An instrument rental firm hires out automated sample preparation systems to environmental, food and flavour laboratories. Such a system stands beside a gas chromatograph. Unattended, it moves vials, reusable sorptive probes and sorbent tubes, heats them, focuses the released vapours and injects them. Each hirer runs different methods, so liquid, headspace and probe work must follow one another without anyone changing over by hand.

The units work day and night for strangers, travel by van and return worn. Racks and trays must not go in the wrong way round. A technician must be able to renew the focusing element from the front. The upper part must come off its base for transport.

It must take 20 mL vials (22.5 × 75.5 mm, 20 mm caps), capped 88.9 × 6.35 mm tubes, and racks of microplate footprint (127.8 × 85.5 mm). The site supplies helium carrier, dry air at 4 bar, wash water and a stop-button contact. Mains enters by an IEC 60320 C14 inlet.

The maker is a small instrument builder with sheet-metal and machining shops. No single tool may cost over €6,000, and two fitters assemble without a crane.

| Target | Limit |
|---|---|
| Volume | 150 a year |
| Manufacturing cost | €19,000 |
| Width × depth × height, door shut | 950 × 850 × 1,400 mm |
| Mass, empty | 90 kg |
| Stock on board | 80 vials, 40 tubes, 10 probes |
| Payload | 0.6 kg |
| Any station to any other, sideways | 2 s |
| Heating | vials 100 °C, probes 250 °C, tubes 320 °C |
| Focused sample, cold to 300 °C | 5 s |
| Supply | 230 V, 850 W installed |
| Steady push within reach of hands | 150 N |
| Safety | IEC 61010-1 |

**Design reasoning**

**What has to be reached, and with what load**

Eighty vials, the probes, an incubator, an oven, a wash station and spare tools must all lie under one tool line. My layout needs 710 mm sideways, 255 mm front to back and 350 mm vertically. The worst load case is the tool fully forward with 0.6 kg on it. The worst electrical case is every heater calling at once.

**A gantry behind the work**

A jointed arm at the rear middle would need √(355² + 255²) = 437 mm of reach plus its stand-off. Its elbow would sweep over racks and bench, and a bought arm would take a large share of €19,000. A bridge with a second beam in front would be stiffer, but would stand between the user and the racks. I choose one beam at the rear, an arm sliding forward over it, and a vertical tower at the arm's front.

The beam is a 90 × 92 mm aluminium extrusion, 820 mm long, with a dovetail rib beneath. Legs, rack hangers, wash module and tool park all grip this rib with claws and jaws. Once the gantry's cable is unplugged, two jaw screws therefore free the beam from its legs for the van.

Vials stand in one rack of 60 and two of 15, on holders hung 70 mm above the cabinet top. Racks standing on the cabinet would have to be cleared before every service. Pins of 4 and 5 mm locate each rack, so it fits one way round only.

**What the overhang does to the guides**

Tower, head and payload are estimated at 6.1 kg and the arm at 2 kg. Fully forward, they put about 23 N·m on the arm's two 12 mm rail blocks. These are 62 mm apart, so the moment loads each with 23 / 0.062 = 370 N. With its share of the weight the front one sees about 410 N, well inside a block's kilonewton rating. The beam's single 15 mm rail takes about 20 N·m in roll on two blocks. A second rail would reduce the droop, but needs another machined face and careful alignment. I choose one rail. Droop at the needle must be measured, and a needle that misses its septum calls for the second.

**Three axes from one motor family**

All three axes use 36 V servo gearmotors giving 0.45 N·m, on 30-tooth, 2 mm pitch pulleys. The pitch radius is 9.55 mm, so the pull is 0.45 / 0.00955 = 47 N, rated at 45 N.

- **Sideways:** 9.6 kg moves. With 10 N allowed for friction, (45 − 10) / 9.6 = 3.6 m/s². The full 710 mm at 500 mm/s takes about 1.6 s.
- **Front to back:** 8.1 kg over 255 mm at 400 mm/s takes about 0.7 s, within the sideways move.
- **Vertical:** head and payload weigh 2.1 kg, or 21 N. The brake holds 0.5 / 0.00955 = 52 N.

The syringe plunger has a 40 N lead-screw drive. When it pulls, its magnetic grip lets go at 30 N, so the grip sets the limit for drawing.

**Three tools and no hands**

A liquid syringe, a headspace syringe and a probe gripper share one coupling. Two grooved pins enter countersunk bores, sprung balls draw them up, and a solenoid bolt locks one groove. The bolt is shut by its spring, so a power cut drops no tool. At rest each needle ends 1 mm inside its foot's ring. A fingertip still reaches the point through the ring's 9 mm bore, and a hand can push the sprung foot up. Both syringe tools need a longer foot, and a sprung latch that holds it down and that the head draws only when the foot has landed at its station's height; room for the latch and the depth that the needle loses have to be checked.

**Fifty tubes behind a door**

A carousel for 40 tubes at 18 mm pitch would be 40 × 18 / π + 104 = 333 mm across. The bay is 346 mm wide, so it would fill the bay from side to side. A nozzle's drive reaches 161 mm from the tube's middle, and the inner one would have to stand across the carousel's centre. Five trays of ten, stacked 24 mm apart, leave the rear free. Their two runners differ in height (7 and 4 mm), so a tray enters one way only.

A lift brings a tray level, and a carriage draws it through. The lift is rated at 120 N against roughly 50 N of magazine. Unpowered, its 6 mm screw of 2 mm lead holds only above a friction of about 0.12; if it sinks when greased, its motor needs a brake. The carriage's 60 N drive pulls through a 30 N magnet. Two nozzles close on one tube while a heated saddle comes down. The station's three air cylinders sit on one 8 mm bridge plate, so the nozzles' thrust closes within it.

**Heat in the right places**

The focusing trap is a 3 mm quartz tube inside a 150 W tube heater, in a Peltier-cooled block. About a millimetre of dry air parts heater and block. The heated length holds 0.8 g of quartz and 1.1 g of steel, about 1.35 J/K. From −30 °C that gives 1.35 × 330 / 150 = 3.0 s without losses, and I estimate under 4 s with them. Heating the block too would take minutes.

The probe oven's seal sits above a neck with a 1.2 mm wall. Hot tube parts stand on 20 mm ceramic spacers.

The heaters and coolers on 24 V could ask for 5 × 2.5 + 6.3 + 3 + 1.7 = 23.5 A, and the base's drives, fans and valves for about 3.7 A more, while a 500 W supply gives 20.8 A. The main board therefore staggers all zones, and holds the others off while the trap fires. That keeps the 24 V supply at 500 W beside the gantry's 350 W.

**Shapes that 150 a year can pay for**

- **Chassis:** 2 mm steel, and 3 mm for the floor, laser cut and bent, with pressed-in nuts. It needs no dedicated tools.
- **Door, front cover, trap nose and deck:** vacuum-formed ABS. Injection tools of this size would break the €6,000 limit. Forming asks for draft and open backs and cannot make bosses, so sintered nylon bosses and stiles are bonded in.
- **Beam, arm, legs, claws and jaws:** aluminium extrusions, whose dies have still to be quoted against the €6,000. One claw section serves all eight places.
- **Carriages, trays and tools:** milled aluminium.
- **Probes, oven liner and inlet adaptor:** turned stainless steel, with grade 316 for the liner, the adaptor's body and the probe tips.

**Bought parts, wires and gas**

Rails, gearmotors, cylinders, valves, flow controllers, syringes and supplies are bought. The gantry cable rises inside the right leg. Flat cables then roll between clamps in beam, arm and tower, and the supply passes from one servo board to the next. Carrier and air enter at the rear. Each desorber has its own heated line to a selector valve. The drain hose never rises on its way to the rear panel.

The site's stop contact opens a contactor that cuts the power of all motors. The air stays on, so a cylinder holds its place or finishes its stroke. The bay door has its own safety switch for lift and tray drive.

**Building it, and turning it round between hires**

Floor and right side come first, then electrics, trap module, lift and tube module, left side, door and deck. The beam follows, then the arm with its tower, then the rack holders, the trap hood and the racks. Each module is built on the bench, so the heavy lifts are few. The arm with its tower and the post it slides on comes to about 8 kg; the other lifts have to be weighed for two fitters.

For a new trap, the nose pulls off four magnets. The front bracket and union come away, and the trap slides out forwards. With the nose, the valve lid and two rear screws out, the whole hood lifts 55 mm and comes forward under the rack holders.

**Check against the brief**

- **Volume:** not shown until the shops' hours are worked out. The claw and jaw sections come to under 100 kg a year each, so they have to be ordered for several years at once.
- **Cost:** not costed, to be priced before release. Formed covers, shared extrusions, one motor family and single rails serve it.
- **Size:** met, 850 × 753 × 1,262 mm.
- **Mass:** budget 72 kg; my sum of pieces comes nearer 80 kg. Met on estimate, to be weighed.
- **Stock:** met, with 90 vials, 50 tubes and 12 probes.
- **Interfaces:** sizes met. The two small racks have the microplate footprint. A hirer's own rack has no holes for the two pins, so a plate with these holes stands in the free place on the right holder. Before the van leaves, two set screws clamp the rack into it, with the first vial at the plate's dot. The dot alone doesn't stop a turned rack; the plate needs a key, for racks that the buyer has to name. The plate adds 5 mm. With a 5 mm floor in the rack, the caps stand 618 + 5 + 5 + 75.5 = 703.5 mm high, and a probe in the raised gripper passes at 734 mm.
- **Payload:** met on drive and brake force. Droop is to be tested, and so are the clamps on the legs, whose margin is thin with the arm fully forward. Each leg needs a wider claw with two jaw screws, worked out for full racks and a hand leaning on the arm; four screws then free the beam.
- **Station to station:** about 1.6 s calculated, to be tested.
- **Heating and the 5 s release:** to be tested.
- **Supply:** met as installed output, 500 + 350 = 850 W. At full load the supplies' losses would add about a tenth at the mains. If the buyer counts the 850 W there, the main board must hold the output to about 770 W.
- **Push:** met. The gantry's motors could give 110 N each at peak, or 131 N downwards with the weight. Two together would then push with √2 × 110 = 156 N, and all three with √(110² + 110² + 131²) = 203 N, so their current limits are set lower, at 65 N: √(65² + 65² + 86²) = 126 N. The lift's 240 N stays behind the interlocked door. Impact is to be tested.
- **IEC 61010-1:** missed as long as a fingertip reaches the needles and the leg clamps aren't worked out for a leaning hand. The incubator's 100 °C block, 3 mm under finger-wide holes, needs a guard or a hot-surface mark. All else is to be tested.
- **Trap change and removal of the upper part:** possible as described; times to be tested. Only the vertical axis has a brake, so the other two need transport locks.
- **Day-and-night work and the van:** life of belts, guides and rolling cables has to be worked out, and the packed unit shaken.

Known weak spots:

- Over the deck, only the controller ends the vertical stroke. Deck and tools have to be worked out for the 86 N push.
- With a beam cap off, that end of the sideways travel has no buffer. Only the belt clamp, striking the idler or the motor mount after 7 mm, would then keep arm and tower on the rail, so a steel pin in each end of the beam stops the carriage after 5.5 mm. A run into a pin at full speed is to be tested.
- The incubator's eccentric has no counterweight. About 1.15 kg, without vials, on a 2 mm throw at 600 rpm shakes with 1.15 × 62.8² × 0.002 = 9 N. It needs one, sized with full vials.

Not yet in the model that follows:

- **Holding up its release:** longer feet with latches, stronger leg clamps, transport locks, the rack plate's key, the counterweight and the incubator's guard or mark.

design.py (build123d, millimetres) builds the pieces and their assembly, and ends with product, the parts list, where each made piece names the folder of its shop programs. Its other words: bodies: what moves as one, the first standing still; joins: how the copies of a body hold; joints: a tree, each at 0 in the pose drawn; stops: copies that meet at the end of a range; loops: pins that close a linkage; couples: gears, screws, belts and cables; springs: their two ends; cables: drawn only; order: each copy with the way it comes from, and how far; show: about six seconds of the product at work; along: threaded on before the wire is fixed; yearly: how many are made in a year; spec: the ratings, loads, sizes and flows of such a product; drives: what moves each axis; tools: tool points with their payload. Part 1 of 6:

FILE: design.py
"""Sample preparation robot: an XYZ gantry with tool change on a thermal desorption base."""

import math
from collections import namedtuple
from functools import cache

from build123d import *


# ---------------------------------------------------------------- features
CUT, COMMON = Mode.SUBTRACT, Mode.INTERSECT
WAY = {sign + axis: tuple(int(sign + "1") * (axis == k) for k in "xyz") for sign in "+-" for axis in "xyz"}
OPPOSITE = {sign + axis: other + axis for sign, other in ("+-", "-+") for axis in "xyz"}


def place(x=0, y=0, z=0, up="+z", along=None):
    """A place whose z points up and whose x points along."""
    return Location(Plane((x, y, z), x_dir=WAY[along or ("+y" if up[1] == "x" else "+x")], z_dir=WAY[up]))


def point(axis, level, spot):
    return (*spot[: "xyz".index(axis)], level, *spot["xyz".index(axis) :])


def across(axis, at):
    """The sketch plane square to an axis; its coordinates are the other two, in the order x, y, z."""
    return {"x": Plane.YZ.offset(at), "y": Plane.XZ.offset(-at), "z": Plane.XY.offset(at)}[axis]


def outline(corners):
    """A sketch through corners (u, v) or (u, v, radius)."""
    points, turns = [Vector(c[0], c[1]) for c in corners], []
    for k, (p, c) in enumerate(zip(points, corners)):
        back, on = (points[k - 1] - p).normalized(), (points[(k + 1) % len(points)] - p).normalized()
        r, half = (*c, 0)[2], math.radians(back.get_angle(on) / 2)
        turns.append((p + back * (r / math.tan(half)), p + (back + on).normalized() * (r / math.sin(half) - r), p + on * (r / math.tan(half))) if r else (p,))
    with BuildSketch() as sketch:
        with BuildLine():
            add([Edge.make_three_point_arc(*t) for t in turns if len(t) > 1] + [Edge.make_line(s[-1], t[0]) for s, t in zip(turns, turns[1:] + turns[:1]) if (s[-1] - t[0]).length > 1e-5])
        make_face()
    return sketch.sketch


def frame(u0, u1, v0, v1, r=0):
    return [(u0, v0, r), (u1, v0, r), (u1, v1, r), (u0, v1, r)]


def mirrored(half, middle=0):
    """A symmetric outline from its one half."""
    return half + [(2 * middle - c[0], *c[1:]) for c in half[::-1] if c[0] != middle]


def grid(us, vs):
    return [(u, v) for u in us for v in vs]


def row(first, pitch, count):
    return [first + pitch * k for k in range(count)]


def either(middle, half):
    return (middle - half, middle + half)


def circle(middle, radius, count, start=45):
    turns = [math.radians(start + 360 * k / count) for k in range(count)]
    return [(middle[0] + radius * math.cos(t), middle[1] + radius * math.sin(t)) for t in turns]


def pad(axis, a, b, shape, mode=Mode.ADD):
    """Extrudes an outline from a to b along an axis."""
    sketch = outline(shape) if isinstance(shape, list) else shape
    extrude(across(axis, min(a, b)) * sketch, abs(b - a), dir=[float(axis == k) for k in "xyz"], mode=mode)


def block(x0, x1, y0, y1, z0, z1, mode=Mode.ADD, r=0):
    pad("z", z0, z1, frame(x0, x1, y0, y1, r), mode)


def rounds(axis, a, b, d, spots=((0, 0),), mode=Mode.ADD):
    with BuildSketch() as sketch:
        with Locations(*spots):
            Circle(d / 2)
    pad(axis, a, b, sketch.sketch, mode)


def bores(axis, a, b, d, spots=((0, 0),)):
    rounds(axis, a, b, d, spots, CUT)


def slots(axis, a, b, length, width, spots, turn=0, mode=CUT):
    with BuildSketch() as sketch:
        with Locations(*spots):
            SlotOverall(length, width, rotation=turn)
    pad(axis, a, b, sketch.sketch, mode)


def spun(profile):
    """The solid that a profile (radius, z) sweeps about z."""
    with BuildPart() as part:
        revolve(Plane.XZ * outline(profile), Axis.Z)
    return part.part


def lathe(profile, mode=Mode.ADD):
    revolve(Plane.XZ * outline(profile), Axis.Z, mode=mode)


def fold(axis, a, b, path, t, r=None):
    """A folded sheet from a to b along an axis. The path is one face of it; the metal lies to the left. A corner's third figure is its inside radius."""
    points = [Vector(c[0], c[1]) for c in path]
    ways = [(q - p).normalized() for p, q in zip(points, points[1:])]
    lefts = [Vector(-w.Y, w.X) for w in ways]
    near, far = [], []
    for k, p in enumerate(points):
        before, after = max(k - 1, 0), min(k, len(ways) - 1)
        inner = path[k][2] if len(path[k]) > 2 else r or t
        radii = (0, 0) if before == after else (inner + t, inner) if ways[before].cross(ways[after]).Z > 0 else (inner, inner + t)
        q = p + (lefts[before] + lefts[after]) * (t / (1 + lefts[before].dot(lefts[after])))
        near.append((p.X, p.Y, radii[0]))
        far.append((q.X, q.Y, radii[1]))
    pad(axis, a, b, near + far[::-1])


def drafted(axis, a, b, shape, angle):
    """An outline at a, drawn to b with draft."""
    with BuildPart() as part:
        face = (across(axis, a) * (outline(shape) if isinstance(shape, list) else shape)).face()
        way = Vector([math.copysign(1, b - a) * (axis == k) for k in "xyz"])
        extrude(face if face.normal_at().dot(way) > 0 else -face, abs(b - a), taper=angle)
    return part.part


# ---------------------------------------------------------------- sizes
# x runs along the beam from the cabinet's left face, y from the plinth's front to the rear, z from the bench.
# Pieces used once are drawn from that corner; pieces used often are drawn about their own axis.

# Cabinet
WIDTH, DEPTH, TOP = 562, 532, 532
SHEET, LIP = 2, 22  # chassis steel and its flanges
UNDER, FLOOR, PLINTH = 12, 17, 37
SPLIT, BAY_FRONT = 352, 5  # the bulkhead between the tube bay and the trap column
BACK, SIDE = DEPTH - SHEET, WIDTH - SHEET
BAND_LOW, BAND = 357, 383  # the black band of the trap column
SHELF, DECK_UNDER = BAND + SHEET, TOP - 4
CORNER = 18
SKIN, DECK_SKIN, DRAFT, GLUE = 2.5, 2.2, 3, 0.1  # walls of the formed covers
DOOR_X, DOOR_Z, DOOR_MID = (2, 348), (13, 373), 175
DISH_R, WAIST_R = 900, 204
HINGE_AT, HINGE_Z, DOOR_SWING = (-4, 2.5), (42, 320), 203.5
STILE_X, CATCH = (22, 328), (335, 200)
COVER_Z, COVER_BACK, COVER_BOSS_X = (381, 533), 3, (50, 301)
HOOD_X, HOOD_Z, HOOD_FRONT, HOOD_WALL = (357, WIDTH), (384, TOP), 16, 3
LIGHT_X, LIGHT_Z, LIGHT_BAR = row(397, 61, 3), 371, (38, 5)
WEDGE_EDGE, WEDGE_THICK = [(520, PLINTH), (520, 118, 40), (378, BAND_LOW)], 8
VALVE_LID, LID_BOSS_Z = (400, 552, 264, 420), TOP - HOOD_WALL - GLUE
SIDE_VENTS = grid(row(63, 61, 5), [517])
DECK_FOOT, DECK_RIM, DECK_FLOOR, DECK_HUMP, DECK_SLOPE = (8, 349, 14, 526), 579, 571, 595, 15
WRAP_T, WRAP_GAP, WRAP_Z, WRAP_BACK, WRAP_SCREW_Z = 2, 0.4, (536, 600), 135, 541  # the clear guard round the deck's front

# Stations in the deck
STORE_X, STORE_Y = (79, 147), 107
PROBE_SPOTS = [(x + dx, y) for x in STORE_X for dx in (-15, 15) for y in row(STORE_Y - 37, 37, 3)]
PROBE_SEAT, POST, STORE_T, WELL_FLANGE_Z = 513, 36, 8, DECK_UNDER - 2.1
AGITATOR, THROW = (107, 235), 2  # a 4 mm orbit
AGITATOR_HOLES = grid((-34, 0, 34), (-19, 19))
AGITATOR_Z, CRADLE_Z, BEARING_SEAT, AGITATOR_HEATER = 469, 445, 27.98, -30
AGITATOR_BLOCK, WELL_FLOOR, JACKET_T = (49, 34, 15, 96), 22, 4  # the block's half length and width, corner and height
STEADY_POSTS, STEADY_PINS, STEADY_Z, STEADY_T = grid((-40, 40), [0]), grid([0], (-24, 24)), AGITATOR_Z - 4.5, 4
OVEN, WASH = (268, 228), (258, 78)
OVEN_SEAT, LATCH_Z, STROKE = 544, 546.6, 10
OVEN_BORE, SEAL_GROOVE, OVEN_BLOCK_Z = 6.6, (9, -5, -3), 468  # the groove: across, from, to
OVEN_SCREW_Z, BLOCK_GROOVE = 494, (7, 4.5)  # the block's set screw, and the radius and width of the liner's groove that it stands in
ADAPTOR_JOINT, ADAPTOR_H, ADAPTOR_PARK = 12, 34, (24, 18.5)  # it parks in a store's lid
WASH_LOW, DRAIN_Z, DRAIN_WAY, WATER_VALVE = 445, 430, (319, 50), (280, 250)
JET_Z, JET_SEAT = (515, 490), 10  # the air and the water jet, and the flat that their fittings seal on, from the chamber's axis
JET_SEAT_Z = (JET_Z[1] - 6 - TOP, JET_Z[0] + 6 - TOP)
VIAL_D, VIAL_H, VIAL_HOLE = 22.5, 75.5, 23.3  # 20 mL headspace vial, 20 mm crimp cap

# Trap column
TRAP_X, TRAP_Z, TRAP_D, TRAP_Y, SINK_Y = 456, 403, 3, (66, 257), 192
COLD_Y, COLD_BOX, TRAP_BORE, TRAP_HEATER_Y = 205, (30, 47, 24), 5.5, (150, 244)  # the box's half width, half length and height
SINK_TOP, FIN_TIPS = SHELF + 8, SHELF - 50
DUCT_W, DUCT_END, EXHAUST_Z, SPLIT_WAY, PURGE_AT = 59, SINK_Y + 62, FIN_TIPS - 3.5, (530, 215), (440, 260)
VALVE_Y, SELECTOR_X, VALVE_BLOCK_X, SAMPLE_Z, FILTER_AT = 284, 434, (420, 478), (412, 432), (533, 110)
RIB_FRONT, NOSE_MAGNETS = 8, grid(either(sum(HOOD_X) / 2, 91.5), either(sum(HOOD_Z) / 2, 18))

# Tube module. A lift brings one of five trays level with the station, and a carriage draws it through, tube by tube.
TUBE_L, TUBE_D, CAPPED = 88.9, 6.35, 104  # sorbent tube, 3.5 by 1/4 inch, and its length over both caps
TUBE_X, TUBE_Y, TUBE_Z = 176, row(35, 18, 10), row(120, 24, 5)
STAND_Y, STAND_Z, NOZZLE_Y, STATION_Z = (226, 512), 140, 250, TUBE_Z[2]
TUBE_TRAVEL, LIFT_RANGE = 222, (-50, 50)
MAGAZINE_Y, MAGAZINE_Z, MAGAZINE_W, MAGAZINE_T = (14, 218), (96, 226), 56.5, 9
MAGAZINE_MID, MAGAZINE_X = sum(MAGAZINE_Y) / 2, either(TUBE_X, MAGAZINE_W + MAGAZINE_T)
TRAY_Z, TRAY_W, RUNNER_W, RUNNER_H, TRAY_PLAY = (-11, 5), 56, 60, {"Left": 7, "Right": 4}, 0.5  # unlike runners: a tray goes in one way round only
STRIKER_Z, STRIKER_T, STRIKER_X, DETENT_Y, DETENT_Z = -3, 3, (-14, 14), 26, 0.5
TRAY_GUIDE_Y, TRAY_GUIDE_W, DRAW_PLATE_Y = (STAND_Y[0], 444), (52, 63), (238, 242)
TUBE_SCREW, TUBE_MOTOR_Y, TUBE_HOME, ISLAND_AT = (208, 112), 478, (TUBE_X - 24, 260), (76, 385)
COLUMN_X, COLUMN_Y, COLUMN_TOP, LIFT_SCREW = (52.5, 92.5), (101, 131), 228, (72.5, 70)
CLAMP_FACE, CLAMP_TRAVEL, OVEN_FACE, OVEN_TRAVEL, INSULATOR = 116, 9, 55.5, 9.5, 20  # the cylinders' faces, from the tube's middle
OVEN_GROOVE, BRIDGE_Y = (6.4, 18), (NOZZLE_Y + 8.5, NOZZLE_Y + 16.5)
NOZZLE_L, NOZZLE_SHOULDER, WASHER_T = 12, 10.85, 1
GUARD_Y, GUARD_Z, GUARD_WAYS = 223, 291.5, [(LIFT_SCREW[0], 260), (CATCH[0], CATCH[1] + 20)]
DOOR_SWITCH, SWITCH_SIZE, SWITCH_HOLES = (280, 22, FLOOR + 5), (36, 26, 13), grid((-11, 11), [0])

# Gantry
BEAM_X, BEAM_Y, BEAM_Z, CAP = (-125, 695), (328, 418), (744, 836), 15
LEDGE, BEAM_FLOOR = 339, 764  # inner faces of the beam
LEG_X, LEG_Y, LEG_Z, LEG = (-16, 578), 374, 320, (28, 64)
LEG_WALL, STAY_Z = 6, 512
CLAW_Z, CLAW_W, PARK_CLAW_W, CLAW_HOLES = 728, 26, 60, either(LEG_Y, 12.7)
ARM_X, ARM_Y, ARM_Z = (130, 195), (322, 702), (842, 903)
TOWER_X, TOWER_Y, TOWER_Z = (97, 160, 197), (214, 230, 378), (738, 1237)
TOWER_TOP, TOWER_CROWN, SHELL, WINDOW_TOP, WINDOW_BACK = (1262, 1253), 4, 1.5, 967, 312
SPINE_X = (168, 174)
HEAD_X, HEAD_Y, HEAD_Z = (102, 150, 155), (229, 313), (890, 1088)
TOOL = (125, 290)  # the tool line
X_RANGE, Y_RANGE, Z_RANGE, PLUNGE = (-206, 504), (-255, 0), (-240, 110), 60

# Drives: GT2 belts 9 wide on pulleys of 30 teeth
PULLEY_TEETH, BELT_PITCH, BELT_W, BELT_T, PULLEY_W = 30, 2, 9, 1.3, 12
PULLEY_R, MOTOR_PCD, PLATE_HOLES = 9.3, 26, 21
STRAND = PULLEY_R + BELT_T / 2
CLAMP_L, CLAMP_Y, CLAMP_CAP, CLAMP_BASES, CLAMP_STEP = 26, (-0.5, 7.5), 1.5, {"X": 7.5, "Y": 9, "Z": 21}, 2.5  # a base is the belt's height over the face that the clamp stands on
CLAMP_HOLES, CLAMP_CAP_HOLES = grid((-4, 4), [4.1]), grid((-9.5, 9.5), [-3.5])
MOUNT_SLOTS, GEAR_L, MOTOR_L, BRAKE_L = grid([PLATE_HOLES], (-8, 8)), 27, 66, 20
X_BELT, X_BELT_Z, X_CLAMP, X_CARRIAGE, X_PLATE = (-111, 666), 781, 126, 131, 6.5
Y_BELT, Y_BELT_X, Y_CLAMP = (349, 688), 177, 379
Z_BELT, Z_BELT_Y, Z_CLAMP = (770, 1219), 250, 1045
X_RAIL_Z, Y_RAIL_X, Y_LEDGE, Z_RAIL_Y, PLUNGER_RAIL_Y = 815, 152, 891, 285, 268
TAIL_Z, POST_X, POST_Y, POST_WAY = (808, 822), either(Y_RAIL_X, 14), (328, 421, 443, 470), 433
POST_PINS = [(Y_RAIL_X - 10, 445), (Y_RAIL_X + 10, 455)]
BUFFER_D, X_BUFFER_L, Y_BUFFER_L, Y_BUFFER_ROOM = 16, 20, 8, 20  # urethane buffers end X and Y; a short one has room to bulge in its recess
X_BUFFER_AT, Y_BUFFER_AT, CARRIAGE_ENDS = (375, X_RAIL_Z), (Y_RAIL_X, 860), either(X_CARRIAGE, 43)  # they meet the carriage's tail and the post
X_STOP_FACES = (CARRIAGE_ENDS[0] + 10, CARRIAGE_ENDS[1])
X_BUFFER_SEATS = (X_STOP_FACES[0] + X_RANGE[0] - X_BUFFER_L, X_STOP_FACES[1] + X_RANGE[1] + X_BUFFER_L)
Y_BUFFER_SEATS = (POST_Y[0] - Y_RANGE[1] - Y_BUFFER_L, POST_Y[2] - Y_RANGE[0] + Y_BUFFER_L)
LEAD_SCREW, HEAD_SHELF_Z, PLUNGER_Z = (128, 246), (1016, 1024), (926, 945)
BUSH_D, PLUG_BUSH_D, PLUG_WAY = 9, 16, 14  # a gantry cable's plug is 12 across its corners, and a flat cable 11 wide
GANTRY_WAY, ARM_WAY, SPINE_WAY = (LEG_Y, 340), (187, 862), (304.5, 1035)  # where cables pass walls
LOCK_AT, LOCK_STROKE, CONTACT_Y = (TOOL[0] - 11.65, TOOL[1] - 13, HEAD_Z[0] + 13), 5, 15.5  # the tool lock's bolt lies in the left pin's groove
LOCK_LEAD = (LOCK_AT[0], LOCK_AT[1] - 26)

# What hangs under the beam
PARK_X, PARK_Y, PARK_Z = -74, row(96, 95, 3), 690
HOLDER_X, HOLDER_Y, HOLDER_Z, HOLDER_W = (431, 576), (25, 345), (602, 618), 140
HANGER_SPAN, HANGER_T, WASH_X = 52, 16, 333
HANGER_X = [x + dx for x in HOLDER_X for dx in (-HANGER_SPAN, HANGER_SPAN)]
RACK_Y = row(65, 97, 3)
RACK_PINS, PIN_GRIP = {4: (-60, -20), 5: (60, 20)}, 0.03  # two sizes, so that a rack seats one way round only
LARGE_RACK_HOLES = [((k - 2.5) * 21.2, y + 12.75 * (k % 2 == 0)) for y in row(43, 25.5, 10) for k in range(6)]
SMALL_RACK_HOLES = [(x, y) for y in (-27, 0, 27) for x in row(-50, 25, 5)]
WASH_VIAL_Y, WASH_FLOOR = row(174, 28, 5), 644
TOOL_PIN_X, TOOL_FLANGE, TOOL_WAIST, TOOL_L, PARK_MAGNET_Z = 16, 10, 18, (85, 90, 85), -24
TOOL_PIN_SLOT = (1.5, 1.5)  # for a screwdriver: width and depth
GUIDE_Z, GUIDE_T, FOOT_Z, NEEDLE_TIP, CHUCK_Z = -119, 5, -150, -163, (-122, 13)
ROD_D, ROD_TUBE, ROD_FLAT, ROD_Z, ROD_SCREW_Z = 6, (6.35, 1.2), 2.45, (FOOT_Z - 5, -69), -77.5  # ground from 1/4 inch tube
ROD_BUSH_D, ROD_BUSH_L, ROD_BUSH_Z = 7, (5, 17), -75  # plain bearings, at the body's foot and above the dog point
HANGER_Y, HANGER_SEAT, SPRING_TOP = 8, -60, -9
UPPER_LIFTS = [-GUIDE_Z - length for length in TOOL_L[:2]]
FOOT_LIFTS = [lift + GUIDE_Z - GUIDE_T - FOOT_Z for lift in UPPER_LIFTS] + [CHUCK_Z[0] - FOOT_Z]  # the needles reach 59 and 54 below a cap
BARRELS = [(9, 3.26), (14, 10.3), (9, 0)]  # outside and bore of the 0.5 mL syringe, the 5 mL syringe and the probe chuck

# ---------------------------------------------------------------- guides and places
# Miniature profile rails: rail width and height, block width, length and height, its holes along, across and deep, rail pitch, counterbore
Size = namedtuple("Size", "name w h block_w block_l block_h along across deep pitch sink")
MGN15, MGN12, MGN9 = Size("MGN15", 15, 10, 32, 42, 16, 20, 25, 4, 40, 4.5), Size("MGN12", 12, 8, 27, 35, 13, 15, 20, 3.5, 25, 4.5), Size("MGN9", 9, 6.5, 20, 29, 10, 10, 15, 3, 20, 3.5)
# A rail overruns its travel by the stroke of its buffers, or ends at a stop pin
Guide = namedtuple("Guide", "size along up face line blocks travel screws overrun", defaults=[0])
X_GUIDE = Guide(MGN15, "+x", "+y", LEDGE, X_RAIL_Z, either(X_CARRIAGE, 22), X_RANGE, row(-100, MGN15.pitch, 20), 5)
Y_GUIDE = Guide(MGN12, "+y", "-z", Y_LEDGE, Y_RAIL_X, either(Y_CLAMP, 31), (0, -Y_RANGE[0]), row(Y_CLAMP, 75, 4) + [654], 3)
Z_GUIDE = Guide(MGN12, "+z", "-x", SPINE_X[0], Z_RAIL_Y, (1020, 1068), Z_RANGE, row(780, 100, 3) + row(1105, 75, 2))
PLUNGER_GUIDE = Guide(MGN9, "+z", "-x", HEAD_X[1], PLUNGER_RAIL_Y, (sum(PLUNGER_Z) / 2,), (0, PLUNGE), (960, 1000))
TUBE_GUIDE = Guide(MGN12, "+y", "+z", STAND_Z, TUBE_X, (DRAW_PLATE_Y[1] + MGN12.block_l / 2,), (0, TUBE_TRAVEL), row(283, 50, 5))
LIFT_GUIDE = Guide(MGN12, "+z", "+x", COLUMN_X[1], sum(COLUMN_Y) / 2, (116, 152), LIFT_RANGE, row(59, 25, 2) + row(184, 25, 2))


def rail_ends(g):
    return g.blocks[0] + g.travel[0] - g.size.block_l / 2 - g.overrun, g.blocks[-1] + g.travel[1] + g.size.block_l / 2 + g.overrun


def on_guide(g, s, aside=0):
    """The spot on a guide's mounting face at s along it."""
    return (s, g.line + aside) if g.along[1] < ({*"xyz"} - {g.along[1], g.up[1]}).pop() else (g.line + aside, s)


def over_guide(g, height):
    return g.face + height * int(g.up[0] + "1")


def guide_place(g, s=0):
    return place(*point(g.up[1], g.face, on_guide(g, s)), g.up, g.along)


def block_spots(g):
    return [on_guide(g, b + s, t) for b in g.blocks for s in either(0, g.size.along / 2) for t in either(0, g.size.across / 2)]


X_FACE, Y_FACE, TUBE_FACE, LIFT_FACE = (over_guide(g, g.size.block_h) for g in (X_GUIDE, Y_GUIDE, TUBE_GUIDE, LIFT_GUIDE))
X_MOTOR, Y_MOTOR, Z_MOTOR = place(X_BELT[1], X_FACE, X_BELT_Z, "-y"), place(Y_BELT_X, Y_BELT[0], ARM_Z[1] + 3, "-z", "+y"), place(SPINE_X[0], Z_BELT_Y, Z_BELT[1], "+x", "+z")
X_PULLEY, Y_PULLEY, Z_PULLEY = X_MOTOR * Pos(0, 0, 3.5), Y_MOTOR * Pos(0, 0, 8.5), Z_MOTOR * Pos(0, 0, 6.5)
X_IDLER, Y_IDLER, Z_IDLER = place(X_BELT[0], LEDGE, X_BELT_Z, "+y"), place(Y_BELT_X, Y_BELT[1], 885), place(SPINE_X[1], Z_BELT_Y, Z_BELT[0], "+x", "+z")
CLAMPS = {"X": place(X_CLAMP, X_FACE + CLAMP_STEP, X_BELT_Z + STRAND, "-y", "-x"), "Y": place(Y_BELT_X - STRAND, Y_CLAMP, Y_FACE, along="-y"), "Z": place(HEAD_X[2], Z_BELT_Y - STRAND, Z_CLAMP, "+x", "-z")}
TOOLS = [Pos(*TOOL, HEAD_Z[0])] + [Pos(PARK_X, y, PARK_Z + TOOL_FLANGE) for y in PARK_Y[:2]]  # liquid syringe, headspace syringe, probe adaptor
CLAW_X = [*LEG_X, WASH_X, *HANGER_X]
PARK_CLAW_X = PARK_X + 4
BLOCK_AT = (AGITATOR[0] - THROW, AGITATOR[1])
STORE_POSTS = [(x + dx, STORE_Y + dy) for x in STORE_X for dx, dy in ((0, -50), (0, 50))]
AGITATOR_POSTS = grid(either(AGITATOR[0], 48), either(AGITATOR[1], 48))
DECK_BOSSES = grid((197, 305), (60, 283))
LATCH_CYLINDER = place(OVEN[0], OVEN[1] - 48, TOP + 8.5, "+y")
TUBE_CYLINDERS = [place(TUBE_X + s * CLAMP_FACE, NOZZLE_Y, STATION_Z, up, "+z") for s, up in ((-1, "+x"), (1, "-x"))] + [place(TUBE_X, NOZZLE_Y, STATION_Z + OVEN_FACE, "-z")]
SERVO_BOARDS = [place(520, BEAM_Y[1] - 8, 783, "-y"), place(SPINE_X[1] + 6, 290, 965, "+x", "+z"), place(SPINE_X[1] + 6, 290, 1130, "+x", "+z"), place(HEAD_X[1] - 6, 289, 1050, "-x", "-z")]
SERVO_BOARD, MAIN_BOARD, LIGHT_BOARD = (72, 34), (160, 100), (150, 16)
SERVO_HOLES, MAIN_HOLES, LIGHT_HOLES = [(-32, 0), (32, 0)], grid((-75, 75), (-45, 45)), [(-30, 0), (30, 0)]
ZONE_PLUGS, BUS_PLUGS, POWER_PLUGS, SIDE_PLUGS = grid(row(-61, 17, 8), [42]), grid(row(-61, 17, 8), [-43]), [(74, 22), (73, 1), (73, -20)], grid([-74], (8, -12))
STOP_PLUGS = {"contactor": (0.5, -19), "bay": (44.6, -20.5), "door": (31, -21.5)}
SERVO_PLUGS = {"in": (-36, 10.5), "out": (-36, -10.5), "motor": (17, 13), "sensor": (17, -13), "heater": (-15, -13)}
MAIN_AT, LIGHT_AT, LIGHT_PLUG = (166, 190), (LIGHT_X[1], LIGHT_Z), (-42, -4.2)
FAN_AT, REAR_FANS = (TRAP_X, 316), [(420, 285), (495, 285)]
INLET_AT, SOCKETS, REAR_PORTS, FRONT_PORTS = (450, 70), grid([450], (140, 170, 200)), (480, 230), (500, 60)
SUPPLY_24, SUPPLY_36, FLOW_CONTROLLERS, VALVE_BANK = (443, 155), (307, 148), [(482, 190), (522, 190)], (410, 100)
SUPPLY_HOLES, FLOW_HOLES, ISLAND_HOLES, FILTER_HOLES = grid((-25, 25), (-75, 75)), grid([0], (-28, 28)), grid([0], (-55, 55)), grid([0], (-45, 45))
CONTACTOR_AT, CONTACTOR_HOLES, WATER_HOLES = (515, 330), grid([0], (-22, 22)), grid([0], (-15, 15))
LEFT_LOWER_STUDS, LEFT_UPPER_STUDS = [(110, 60), (215, 275), (490, 275), (490, 60)], [(34, 110), (34, 470), (240, 400), (490, 400), (490, 470), (240, 470)]
RIGHT_STUDS, CORNER_STUDS = [(110, 60), (220, 280), (490, 280), (490, 60)], [(33, 60), (33, 335), (145, 335)]

# ---------------------------------------------------------------- fastenings
# Each group: what it is, the side that it comes from, the level of the face under its head, its spots, the pieces that it passes and those that take its thread.
# Where that is a sheet, the thread is in a self-clinching nut or standoff, and grip is the depth of the sheet's far face under the head.
# The screws of the gantry and the agitator are fitted with thread lock.
Fixing = namedtuple("Fixing", "kind way level spots through into body sink grip post")
PITCH, CLEAR, HEAD = {2.9: 1, 3: 0.5, 3.5: 1.3, 4: 0.7, 5: 0.8, 6: 1}, {2.9: 3.4, 3: 3.4, 3.5: 3.9, 4: 4.5, 5: 5.5, 6: 6.6}, {3: 6, 4: 8}
FIX = {}


def fix(name, kind, way, level, spots, through, into, body="frame", sink=0, grip=0, post=False):
    FIX[name] = Fixing(kind, way, level, list(spots), through.split(", "), into.split(", "), body, sink, grip, post)


def thread_of(kind):
    return tuple(float(v) for v in kind.split()[1].lstrip("M").split("x"))


def seen(at, spots, axis):
    """Spots of a placed piece's xy plane, as seen along an axis."""
    return [tuple(round(v, 3) for v, k in zip((at * Pos(*s)).position, "xyz") if k != axis) for s in spots]


def fix_guide(name, g, base, carrier, rail_kind, block_kind, height, bodies, sink=0, sheet=0):
    fix(f"{name} rail screw", rail_kind, g.up, over_guide(g, g.size.h - g.size.sink), [on_guide(g, s) for s in g.screws], "", base, bodies[0], grip=sheet and sheet + g.size.h - g.size.sink)
    fix(f"{name} block screw", block_kind, g.up, over_guide(g, g.size.block_h + height), block_spots(g), carrier, "", bodies[1], sink)
    if not g.overrun:
        fix(f"{name} buffer", "BUFFER M4x4", g.up, g.face, [on_guide(g, s + t) for s, t in zip(rail_ends(g), (-3, 3))], "", base, bodies[0], grip=sheet)


FLANGE_X = (SHEET + 13, SPLIT - 13, SIDE - 13)
fix("Foot", "FOOT M6x8", "-z", UNDER + SHEET, grid(either(WIDTH / 2, 231), (45, 490)), "", "Floor", grip=3)
fix("Floor screw", "ISO7380 M4x8", "+z", FLOOR, grid(FLANGE_X[2:], (70, 270, 470)), "Floor", "Right wall", grip=5)
fix("Left floor screw", "ISO7380 M4x8", "-z", UNDER, grid(FLANGE_X[:1], (70, 270, 470)), "Left wall", "Floor", grip=5)
fix("Bulkhead screw", "ISO7380 M4x8", "+z", FLOOR + SHEET, grid(FLANGE_X[1:2], (70, 270, 470)), "Bulkhead", "Floor", grip=5)
fix("Column screw", "ISO7380 M4x6", "+x", SPLIT + SHEET, grid([16], (60, 330)), "Right wall", "Bulkhead", grip=4)
fix("Front plate screw", "ISO7380 M4x6", "-y", COVER_BACK, grid(FLANGE_X[:2], (405, 505)), "Front plate", "Left wall, Bulkhead", grip=4)
fix("Front cover screw", "TAPPING 3.5x13", "+y", BAY_FRONT, grid(COVER_BOSS_X, either(sum(COVER_Z) / 2, 22)), "Front plate", "")
fix("Rear screw", "ISO7380 M4x6", "+y", DEPTH, grid(FLANGE_X[:2], (50, 270, 500)) + grid(FLANGE_X[2:], (50, 350)), "Rear panel", "Left wall, Bulkhead, Right wall", grip=4)
fix("Shelf screw", "ISO7380 M4x6", "+z", SHELF, grid(FLANGE_X[2:], (60, 270, 490)), "Trap shelf", "Right wall", grip=4)
fix("Shelf side screw", "ISO7380 M4x6", "-x", SPLIT - SHEET, grid((60, 270, 490), [BAND - 13]), "Bulkhead", "Trap shelf", grip=4)
fix("Deck plate screw", "ISO10642 M4x8", "+z", TOP, grid((SHEET + 15, SPLIT - 15), (50, 330, 490)), "Deck plate", "Left wall, Bulkhead", grip=6)
fix("Wedge screw", "ISO7380 M3x6", "+y", SHEET, [(385, 60), (500, 60), (385, 290)], "Right wall", "")
fix("Left lower stud", "STUD M4x10", "-x", SHEET, LEFT_LOWER_STUDS, "Left wall", "")
fix("Left upper stud", "STUD M4x10", "-x", SHEET, LEFT_UPPER_STUDS, "Left wall", "")
fix("Right stud", "STUD M4x10", "+x", SIDE, RIGHT_STUDS, "Right wall", "")
fix("Corner stud", "STUD M4x10", "+x", SIDE, CORNER_STUDS, "Right wall", "")
fix("Left panel nut", "DIN6923 M4", "+x", 2 * SHEET, LEFT_LOWER_STUDS + LEFT_UPPER_STUDS, "", "")
fix("Right panel nut", "DIN6923 M4", "-x", SIDE - SHEET, RIGHT_STUDS + CORNER_STUDS, "", "")
fix("Hinge screw", "ISO7380 M4x6", "-y", COVER_BACK, [(FLANGE_X[0], z + dz) for z in HINGE_Z for dz in (6, 19)], "", "Left wall", grip=4)
fix("Door screw", "TAPPING 2.9x9.5", "+y", 2, [(STILE_X[0] - 7, z + dz) for z in HINGE_Z for dz in (31, 43)], "", "Hinge stile", "door")
fix("Trap cover screw", "TAPPING 3.5x13", "+y", DEPTH, grid((367, 552), [470]), "Rear panel", "Rear rib")
fix("Valve lid screw", "ISO4762 M3x12", "+z", TOP + 5, grid((VALVE_LID[0] + 14, VALVE_LID[1] - 14), [385]), "Valve lid, Trap hood", "", sink=20)

fix("24 V supply screw", "ISO7380 M4x6", "-x", SPLIT - SHEET, grid(either(SUPPLY_24[0], 25), either(SUPPLY_24[1], 75)), "Bulkhead", "")
fix("36 V supply screw", "ISO7380 M4x6", "-x", SPLIT - SHEET, grid(either(SUPPLY_36[0], 25), either(SUPPLY_36[1], 75)), "Bulkhead", "")
fix("Main board screw", "ISO7380 M3x6", "+x", SPLIT + 7.6, [(MAIN_AT[0] + u, MAIN_AT[1] + v) for u, v in MAIN_HOLES], "", "Bulkhead", grip=9.6, post=True)
fix("Light board screw", "ISO7380 M3x6", "-y", 12.4, [(LIGHT_AT[0] + u, LIGHT_AT[1]) for u, v in LIGHT_HOLES], "", "Trap shelf", grip=9.6, post=True)
# The mains earth has the first post on the floor to itself, and each bond one of its own; a serrated washer locks every lug
EARTHED = {"Floor": ("+z", FLOOR + 7, [(470, 470), (425, 470), (530, 455), (490, 505)]), "Bulkhead": ("+x", SPLIT + 8, [(490, 310)]), "Right wall": ("-x", SIDE - 10, [(440, 60)]), "Rear panel": ("-y", DEPTH - 10, [(500, 110)])}
for name, (way, level, spots) in EARTHED.items():
    fix(f"{name} earth screw", "ISO7380 M4x8", way, level, spots, "", name, grip=10, post=True)
fix("Door switch screw", "ISO7380 M4x20", "+z", DOOR_SWITCH[2] + SWITCH_SIZE[2], seen(Pos(*DOOR_SWITCH), SWITCH_HOLES, "z"), "", "Floor", grip=SWITCH_SIZE[2] + 8, post=True)
fix("Inlet screw", "ISO7380 M3x8", "+y", DEPTH + 3, grid(either(INLET_AT[0], 20), INLET_AT[1:]), "", "Rear panel", grip=5)
fix("Socket screw", "ISO7380 M3x6", "+y", DEPTH, [(x + dx, z) for x, z in SOCKETS for dx in (-12.5, 12.5)], "", "")
fix("Rear fan screw", "ISO7380 M4x25", "+y", DEPTH, [(x + s, z + s) for x, z in REAR_FANS for s in (-25, 25)], "Rear panel", "")
fix("Rear fan nut", "DIN6923 M4", "-y", BACK - 15, FIX["Rear fan screw"].spots, "", "")
fix("Fan screw", "ISO4762 M4x30", "-y", 43, grid(either(FAN_AT[0], 52.5), either(FAN_AT[1], 52.5)), "", "Fan bracket", grip=27)
fix("Fan bracket screw", "ISO7380 M4x6", "+z", SHELF, grid(either(TRAP_X, 40), [55]), "Trap shelf", "Fan bracket", grip=4)
fix("Gas bracket screw", "ISO7380 M4x8", "+z", FLOOR + SHEET, grid((400, 520), [104]), "Gas bracket", "Floor", grip=5)
fix("Valve bank screw", "ISO7380 M4x8", "+y", 90 + SHEET, grid(VALVE_BANK[:1], either(VALVE_BANK[1], 56)), "Gas bracket", "")
fix("Front block screw", "ISO7380 M4x8", "+y", 90 + SHEET, grid(either(FRONT_PORTS[0], 29), FRONT_PORTS[1:]), "Gas bracket", "")
fix("Rear block screw", "ISO7380 M4x8", "+y", DEPTH, grid(either(REAR_PORTS[0], 29), REAR_PORTS[1:]), "Rear panel", "")
PORTS = (-16, 0, 16)
for name, (x, z), y in (("Front", FRONT_PORTS, 90), ("Rear", REAR_PORTS, BACK)):
    fix(f"{name} block inlet", "FITTING M5x4", "+y", y, [(x + dx, z) for dx in PORTS], "", "")
    fix(f"{name} block outlet", "FITTING M5x4", "-y", y - 20, [(x + dx, z) for dx in PORTS], "", "")
fix("Flow controller screw", "ISO7380 M4x8", "-z", UNDER + SHEET, [(x, y + dy) for x, y in FLOW_CONTROLLERS for dy in (-28, 28)], "Floor", "")
fix("Contactor screw", "ISO7380 M4x8", "-z", UNDER + SHEET, seen(Pos(*CONTACTOR_AT), CONTACTOR_HOLES, "z"), "Floor", "")
fix("Water valve screw", "ISO7380 M4x8", "+y", DEPTH, [(WATER_VALVE[0], WATER_VALVE[1] + dz) for dx, dz in WATER_HOLES], "Rear panel", "")
fix("Purge valve screw", "ISO7380 M4x8", "-z", UNDER + SHEET, seen(Pos(*PURGE_AT), WATER_HOLES, "z"), "Floor", "")
fix("Exhaust duct screw", "ISO7380 M4x6", "+z", SHELF, grid(either(TRAP_X, DUCT_W + 9.5), (330, 490)), "Trap shelf", "Exhaust duct", grip=3)
fix("Duct screw", "TAPPING 3.5x9.5", "-y", 68, grid(either(TRAP_X, 30), [FAN_AT[1] - 68]), "Fan bracket", "Fan duct")
fix("Filter screw", "ISO7380 M4x8", "-z", BAND, seen(Pos(*FILTER_AT), FILTER_HOLES, "z"), "Trap shelf", "")
fix("Trap bracket screw", "ISO7380 M4x8", "+z", SHELF + SHEET, grid(either(TRAP_X, 9), [36]), "Trap bracket", "Trap shelf", grip=4)
fix("Heat sink screw", "ISO4762 M4x12", "+z", SINK_TOP, grid(either(TRAP_X, 61), either(SINK_Y, 45)), "Heat sink", "Trap shelf", grip=10)
fix("Trap block screw", "ISO4762 M3x20", "+z", SINK_TOP + 16, grid(either(TRAP_X, 12), [COLD_Y]), "Trap block", "Heat sink")
fix("Cold box screw", "ISO4762 M3x8", "+z", SINK_TOP + 4, grid(either(TRAP_X, 36), [COLD_Y]), "Cold box", "Heat sink")
fix("Valve block screw", "ISO4762 M4x20", "-z", BAND, [(TRAP_X + s, VALVE_Y + s) for s in (-15, 15)], "Trap shelf", "Valve block")
fix("Valve set screw", "ISO4026 M4x12", "+x", TRAP_X + 20, [(VALVE_Y, 436)], "", "Valve block")
fix("Selector set screw", "ISO4026 M4x12", "+y", VALVE_Y + 20, [(SELECTOR_X, 422)], "", "Valve block")
fix("Sample fitting", "HOTFITTING M5x5", "-x", VALVE_BLOCK_X[0] - WASHER_T, grid([VALVE_Y], SAMPLE_Z), "", "Valve block")
fix("Bypass fitting", "HOTFITTING M5x5", "+x", VALVE_BLOCK_X[1] + WASHER_T, [(VALVE_Y, 412)], "", "Valve block")
fix("Trap fitting", "GLAND M5x5", "-y", VALVE_Y - 22 - WASHER_T, [(TRAP_X, TRAP_Z)], "", "Valve block")
fix("Split fitting", "HOTFITTING M5x5", "-y", VALVE_Y - 22 - WASHER_T, [(TRAP_X, 430)], "", "Valve block")
fix("Column fitting", "HOTFITTING M5x5", "+y", VALVE_Y + 22 + WASHER_T, [(TRAP_X, 415)], "", "Valve block")

fix("Stand screw", "ISO7380 M4x8", "+z", FLOOR + SHEET, grid((29, 323), (300, 450)), "Tube stand", "Floor", grip=5)
fix_guide("Tube", TUBE_GUIDE, "Tube stand", "Tray carriage", "ISO4762 M3x8", "ISO4762 M3x8", 5, ("frame", "tray carriage"), 3, SHEET)
fix("Valve island screw", "ISO7380 M4x8", "-z", STAND_Z - SHEET, seen(Pos(*ISLAND_AT), ISLAND_HOLES, "z"), "Tube stand", "")
fix("Tube motor screw", "ISO4762 M3x6", "-y", TUBE_MOTOR_Y - SHEET, grid(either(TUBE_SCREW[0], 15.5), either(TUBE_SCREW[1], 15.5)), "Tube motor bracket", "")
fix("Tube bracket screw with thread lock", "ISO7380 M4x6", "+z", STAND_Z, grid(either(TUBE_SCREW[0], 15), [TUBE_MOTOR_Y + 15]), "Tube stand", "Tube motor bracket", grip=4)
fix("Tube nut screw", "ISO4762 M3x8", "-y", DRAW_PLATE_Y[0] - 3, grid(TUBE_SCREW[:1], either(TUBE_SCREW[1], 8)), "", "Draw plate", "tray carriage")
fix("Draw plate screw", "ISO7380 M4x12", "-y", DRAW_PLATE_Y[0], grid(either(TUBE_X, 22), [TUBE_FACE + 4]), "Draw plate", "Tray carriage", "tray carriage")
fix("Draw magnet", "HOLDER M4x6", "-y", DRAW_PLATE_Y[0], [(TUBE_X, STATION_Z + STRIKER_Z)], "", "Draw plate", "tray carriage")
fix("Tray guide screw", "ISO7380 M4x10", "-z", STAND_Z - SHEET, grid(either(TUBE_X, sum(TRAY_GUIDE_W) / 2), row(sum(TRAY_GUIDE_Y) / 2 - 90, 90, 3)), "Tube stand", "")
fix("Bridge screw", "ISO7380 M4x10", "-z", STAND_Z - SHEET, grid(either(TUBE_X, 104) + either(TUBE_X, 124), [sum(BRIDGE_Y) / 2]), "Tube stand", "Bridge")
CYLINDER_HOLES, PLATE_SPOTS = grid((-17.5, 17.5), [-22]), grid((-12, 12), [0])
fix("Clamp cylinder screw", "ISO4762 M3x25", "-y", NOZZLE_Y - 8.5, [spot for at in TUBE_CYLINDERS for spot in seen(at, [(u, 0, w) for u, w in CYLINDER_HOLES], "y")], "", "Bridge")
HEATED = [at * Pos(0, 0, 8 + INSULATOR) for at in TUBE_CYLINDERS]  # the two nozzle blocks and the tube oven stand off their cylinders' plates
HEATED_BODIES = ("inlet nozzle", "outlet nozzle", "tube oven")
for name, at, way in zip(HEATED_BODIES, HEATED, ("+x", "-x", "-z")):
    fix(f"{name.capitalize()} screw", "ISO4762 M3x35", way, tuple((at * Pos(0, 0, 10)).position)["xyz".index(way[1])], seen(at, PLATE_SPOTS, way[1]), "", "", name)
for name, at, way in zip(HEATED_BODIES, HEATED, ("-y", "+y")):
    fix(f"{name.capitalize()} fitting", "HOTFITTING M5x5", way, (at * Pos(0, 10 + WASHER_T)).position.Y, seen(at, [(0, 0, 7)], "y"), "", "", name)

COLUMN_HOLES = grid((COLUMN_X[0] + 7, COLUMN_X[1] - 7), (COLUMN_Y[0] + 6, COLUMN_Y[1] - 6))
MAGAZINE_HOLES = grid(either(TUBE_X, MAGAZINE_W + MAGAZINE_T / 2), either(MAGAZINE_MID, 75))
fix("Column foot screw", "ISO4762 M5x12", "-z", UNDER + SHEET, COLUMN_HOLES, "Floor", "Lift column")
fix("Column top screw", "ISO7380 M4x12", "+z", COLUMN_TOP + 4, COLUMN_HOLES, "Lift motor plate", "Lift column")
fix("Lift motor screw", "ISO4762 M3x8", "-z", COLUMN_TOP, grid(either(LIFT_SCREW[0], 15.5), either(LIFT_SCREW[1], 15.5)), "Lift motor plate", "")
fix_guide("Lift", LIFT_GUIDE, "Lift column", "Lift slide", "ISO4762 M3x8", "ISO10642 M3x8", 5, ("frame", "magazine"))
fix("Lift slide screw", "ISO7380 M4x12", "-x", LIFT_FACE, grid(either(LIFT_GUIDE.line, 24), (TUBE_Z[0] + 5, STATION_Z + 5)), "Lift slide", "Left magazine side", "magazine")
fix("Lift nut screw", "ISO4762 M3x8", "-z", MAGAZINE_Z[0] - 9, grid(either(LIFT_SCREW[0], 8), LIFT_SCREW[1:]), "", "Magazine base", "magazine")
fix("Magazine base screw", "ISO7380 M4x14", "-z", MAGAZINE_Z[0] - 6, MAGAZINE_HOLES, "Magazine base", "Left magazine side, Right magazine side", "magazine")
fix("Magazine top screw", "ISO7380 M4x10", "+z", MAGAZINE_Z[1] + 3, MAGAZINE_HOLES, "Magazine top", "Left magazine side, Right magazine side", "magazine")
fix("Guard foot screw", "ISO7380 M4x8", "-z", UNDER + SHEET, grid((60, 292), [GUARD_Y - 14]), "Floor", "Bay guard", grip=4.5)
fix("Guard top screw", "ISO7380 M4x6", "-y", COVER_BACK, grid((40, 312), [390]), "Front plate", "Bay guard", grip=3.5)

fix("Store screw", "ISO7380 M4x12", "+z", TOP, grid((50, 176), [STORE_Y - 18]), "Deck plate", "Probe store")
fix("Post screw", "ISO7380 M4x10", "-z", DECK_UNDER, STORE_POSTS + AGITATOR_POSTS, "Deck plate", "")
fix("Lid screw", "ISO7380 M4x8", "+z", TOP + POST + SHEET, STORE_POSTS + AGITATOR_POSTS, "Agitator lid", "")
fix("Cradle screw", "ISO7380 M4x8", "-z", DECK_UNDER - SHEET, grid(either(AGITATOR[0], 74), either(AGITATOR[1], 18)), "Agitator cradle", "Deck plate")
fix("Agitator motor screw with thread lock", "ISO7380 M3x6", "+z", CRADLE_Z, circle(AGITATOR, 16, 4), "Agitator cradle", "")
fix("Steady screw", "ISO7380 M4x10", "-z", CRADLE_Z - SHEET, seen(Pos(*AGITATOR), STEADY_POSTS, "z"), "Agitator cradle", "")
fix("Eccentric set screw", "ISO4026 M4x8", "-y", AGITATOR[1] - 10.5, [(AGITATOR[0], CRADLE_Z + 10)], "", "", "eccentric")
fix("Oven head screw", "ISO4762 M3x25", "+z", LATCH_Z + 4.2, grid(either(OVEN[0], 25), either(OVEN[1], 18)), "Latch cover, Oven head", "Deck plate")
fix("Liner set screw", "ISO4026 M4x12", "+y", OVEN[1] + 20, [(OVEN[0], TOP + 4)], "", "")
fix("Oven set screw", "ISO4026 M4x10", "+y", OVEN[1] + BLOCK_GROOVE[0] + 10, [(OVEN[0], OVEN_SCREW_Z)], "", "")
fix("Oven inlet fitting", "HOTFITTING M5x5", "+x", OVEN[0] + 7 + WASHER_T, [(OVEN[1], 519)], "", "")
fix("Oven outlet fitting", "HOTFITTING M5x5", "-z", 458 - WASHER_T, [OVEN], "", "")
fix("Latch cylinder screw", "ISO4762 M3x25", "+z", TOP + 17, grid(either(OVEN[0], 17.5), [OVEN[1] - 70]), "", "Deck plate")
fix("Latch screw", "ISO7380 M3x8", "+y", OVEN[1] - 38, grid(either(OVEN[0], 12), [TOP + 8.5]), "Latch", "", "latch")
fix("Wash chamber screw", "ISO4762 M3x10", "-z", DECK_UNDER, grid(WASH[:1], either(WASH[1], 15.5)), "Deck plate", "")
fix("Jet fitting", "FITTING M5x4", "+x", WASH[0] + JET_SEAT, grid(WASH[1:], JET_Z), "", "")

for side, x, way in (("Left", 2 * SHEET, "+x"), ("Right", SIDE - SHEET, "-x")):
    fix(f"{side} bracket screw", "ISO4762 M4x12", way, x, grid((348, 400, 424), [LEG_Z - 4]), f"{side} wall", f"{side} leg bracket")
    fix(f"{side} leg screw", "ISO4762 M5x12", way, x, grid(either(LEG_Y, 22), [360]), f"{side} wall, {side} leg bracket", "")
fix("Leg stay screw", "ISO4762 M5x12", "+x", 2 * SHEET, grid(either(LEG_Y, 22), [STAY_Z]), "Left wall", "")
fix("Leg foot screw", "ISO10642 M5x20", "-z", LEG_Z - 8, grid(LEG_X, CLAW_HOLES), "Left leg bracket, Right leg bracket", "")
fix("Leg claw screw", "ISO10642 M5x25", "+z", BEAM_Z[0], grid(LEG_X, CLAW_HOLES), "", "")
fix("Hanger claw screw", "ISO10642 M5x25", "+z", BEAM_Z[0], grid(HANGER_X, CLAW_HOLES), "", "")
fix("Wash claw screw", "ISO10642 M5x25", "+z", BEAM_Z[0], grid([WASH_X], CLAW_HOLES), "", "Wash module")
fix("Park claw screw", "ISO10642 M5x25", "+z", BEAM_Z[0], grid([PARK_CLAW_X], CLAW_HOLES), "", "Park arm")
fix("Jaw screw", "ISO4762 M4x20", "-y", 337, grid(CLAW_X + [PARK_CLAW_X], [CLAW_Z + 7]), "", "", sink=4)
fix("Holder screw", "ISO4762 M4x20", "-z", HOLDER_Z[0] + 5, grid(HANGER_X, (322, 335)), "", "", sink=5)
fix("Rack clamp screw", "SOFTSET M4x8", "+x", HOLDER_X[1] + 71.5, grid(either(RACK_Y[0], 25), [HOLDER_Z[1] + 8.5]), "", "Rack plate")

CAP_HOLES = grid((BEAM_Y[0] + 6, BEAM_Y[1] - 6), (BEAM_Z[0] + 7, BEAM_Z[1] - 7))
fix("Left cap screw", "ISO4762 M3x20", "-x", BEAM_X[0] - 12, CAP_HOLES, "Left beam cap", "Beam", sink=3)
fix("Right cap screw", "ISO4762 M3x20", "+x", BEAM_X[1] + 12, CAP_HOLES, "Right beam cap", "Beam", sink=3)
fix("Beam back screw", "ISO7380 M3x6", "+y", BEAM_Y[1], grid(row(-85, 185, 5), [BEAM_Z[0] + 10]), "Beam back", "Beam")
# With a cap and its buffer off, these catch the carriage 5.5 past its travel: the left one by its tail, the right one by its block
fix("Left beam stop", "BUFFER M4x4", "-z", BEAM_Z[1] - 11, [(-105, 413.5)], "", "Beam")
fix("Right beam stop", "BUFFER M4x4", "+y", LEDGE, [(686.5, X_RAIL_Z)], "", "Beam")
fix_guide("X", X_GUIDE, "Beam", "X carriage", "ISO4762 M3x10", "ISO4762 M3x10", X_PLATE, ("frame", "cross carriage"))
fix("X motor screw", "ISO10642 M3x8", "-y", X_FACE - 3, circle((X_BELT[1], X_BELT_Z), MOTOR_PCD / 2, 4), "", "")
fix("X plate screw", "ISO4762 M4x20", "+y", X_FACE, seen(X_MOTOR, MOUNT_SLOTS, "y"), "", "Beam")
fix("X clamp screw", "ISO7380 M3x12", "+y", X_FACE + X_PLATE, seen(CLAMPS["X"], CLAMP_HOLES, "y"), "X carriage", "", "cross carriage")
fix("Y post screw", "ISO4762 M4x25", "-z", TAIL_Z[0], grid(either(Y_RAIL_X, 10), (POST_Y[1] + 5, POST_Y[3] - 6)), "X carriage", "Y post", "cross carriage")
fix_guide("Y", Y_GUIDE, "Arm", "Y post", "ISO4762 M3x8", "ISO4762 M3x30", 27, ("arm", "cross carriage"), 13)
fix("Y motor screw", "ISO10642 M3x8", "-z", ARM_Z[1], circle((Y_BELT_X, Y_BELT[0]), MOTOR_PCD / 2, 4), "", "", "arm")
fix("Y plate screw", "ISO4762 M4x8", "+z", ARM_Z[1] + 3, grid([Y_BELT_X], either(Y_BELT[0], PLATE_HOLES)), "", "Arm", "arm")
fix("Y clamp screw", "ISO7380 M3x12", "-z", Y_FACE - 6, seen(CLAMPS["Y"], CLAMP_HOLES, "z"), "Y post", "", "cross carriage")
ARM_HOLES = grid((ARM_X[0] + 4, ARM_X[1] - 4), (ARM_Z[0] + 4, ARM_Z[1] - 4))
fix("Arm cap screw", "ISO10642 M3x12", "+y", ARM_Y[1] + 6, ARM_HOLES, "Arm cap", "Arm", "arm")
fix("Tower bracket screw", "ISO10642 M3x16", "-y", ARM_Y[0] - 7, ARM_HOLES, "Tower bracket", "Arm", "arm")
fix("Spine screw", "ISO4762 M4x12", "+x", SPINE_X[1] + 7, grid((270, 302), (852, 893)), "Tower bracket", "Spine", "arm")
fix_guide("Z", Z_GUIDE, "Spine", "Z slide", "ISO4762 M3x8", "ISO10642 M3x8", 5, ("arm", "head"))
fix("Z motor screw", "ISO10642 M3x10", "+x", SPINE_X[1], circle((Z_BELT_Y, Z_BELT[1]), MOTOR_PCD / 2, 4), "Spine", "", "arm")

fix("Z clamp screw", "ISO7380 M3x12", "-x", HEAD_X[1], seen(CLAMPS["Z"], CLAMP_HOLES, "x"), "Z slide", "", "head")
for (axis, at), way, on in zip(CLAMPS.items(), ("+z", "-x", "-y"), ("cross carriage", "cross carriage", "head")):
    on_cap = [(u, CLAMP_Y[0] - CLAMP_CAP, CLAMP_BASES[axis] + w) for u, w in CLAMP_CAP_HOLES]
    fix(f"{axis} belt screw", "ISO7380 M3x8", way, round(tuple((at * Pos(*on_cap[0])).position)["xyz".index(way[1])], 3), seen(at, on_cap, way[1]), "", "", on)
fix("Z idler nut", "ISO4032 M5", "-x", SPINE_X[0], [(Z_BELT_Y, Z_BELT[0])], "", "", "arm")
fix("Sole screw", "TAPPING 2.9x13", "-x", SPINE_X[0], grid((270, 302), [TOWER_Z[0] + 9]), "Spine", "Tower sole", "arm")
fix("Tower rib screw", "ISO4762 M3x8", "+z", ARM_Z[1] + 4, grid([Y_RAIL_X - 4], (340, 362)), "Tower rib", "Arm", "arm")
fix("Left shell screw", "TAPPING 2.9x9.5", "+y", TOWER_Y[2], grid((112, 145), [915]), "Left shell", "Tower rib", "arm")
fix("Right shell screw", "TAPPING 2.9x9.5", "+y", ARM_Y[0] + SHELL, grid([184], (750, 828)), "Right shell", "Tower sole", "arm")
fix("Tower cap screw", "TAPPING 2.9x9.5", "+y", TOWER_Y[2], grid((112, 145, 180), [TOWER_Z[1] - 8]), "Left shell, Right shell", "Tower cap", "arm")
fix("X board screw", "ISO7380 M3x6", "-y", BEAM_Y[1] - 9.6, seen(SERVO_BOARDS[0], SERVO_HOLES, "y"), "", "Beam back", grip=9.6, post=True)
fix("Tower board screw", "ISO7380 M3x12", "+x", SPINE_X[1] + 7.6, seen(SERVO_BOARDS[1], SERVO_HOLES, "x") + seen(SERVO_BOARDS[2], SERVO_HOLES, "x"), "", "Spine", "arm")
fix("Head board screw", "ISO7380 M3x12", "-x", HEAD_X[1] - 7.6, seen(SERVO_BOARDS[3], SERVO_HOLES, "x"), "", "Z slide", "head")
fix("Coupling screw", "ISO10642 M4x12", "+x", HEAD_X[2], grid((240, 270), [HEAD_Z[0] + 10]), "Z slide", "Tool coupling", "head")
fix("Head shelf screw", "ISO7380 M3x12", "+x", HEAD_X[2], grid((234, 257), [sum(HEAD_SHELF_Z) / 2]), "Z slide", "Head shelf", "head")
fix("Head cover screw", "ISO7380 M3x6", "-x", HEAD_X[0] - 1, [(250, sum(HEAD_SHELF_Z) / 2)], "Head cover", "Head shelf", "head")
fix("Head front screw", "ISO7380 M3x6", "-y", HEAD_Y[0] - 1, [(138, HEAD_Z[0] + 5)], "Head cover", "Tool coupling", "head")
fix_guide("Plunger", PLUNGER_GUIDE, "Z slide", "Plunger carriage", "ISO4762 M3x8", "ISO4762 M3x25", 22.5, ("head", "plunger"), 1.5)
fix("Plunger motor screw", "ISO4762 M3x12", "-z", HEAD_SHELF_Z[0], grid(either(LEAD_SCREW[0], 9.5), LEAD_SCREW[1:]), "Head shelf", "", "head")
fix("Plunger nut screw", "ISO4762 M3x8", "+z", PLUNGER_Z[1] + 3, grid(either(LEAD_SCREW[0], 8), LEAD_SCREW[1:]), "", "Plunger carriage", "plunger")
fix("Plunger magnet", "POT M4x6", "-z", PLUNGER_Z[0], [TOOL], "", "Plunger carriage", "plunger")
fix("Ball plunger", "BALLPLUNGER M4x16", "+y", TOOL[1] + 20.05, grid(either(TOOL[0], TOOL_PIN_X), [HEAD_Z[0] + 14.1]), "", "", "head")
TOOL_NAMES, TOOL_ON, SET_SCREWS = ("Syringe", "Headspace", "Chuck"), ("head", "frame", "frame"), ((1, -42), (-1, -6), (1, -42))  # a set screw's side and height
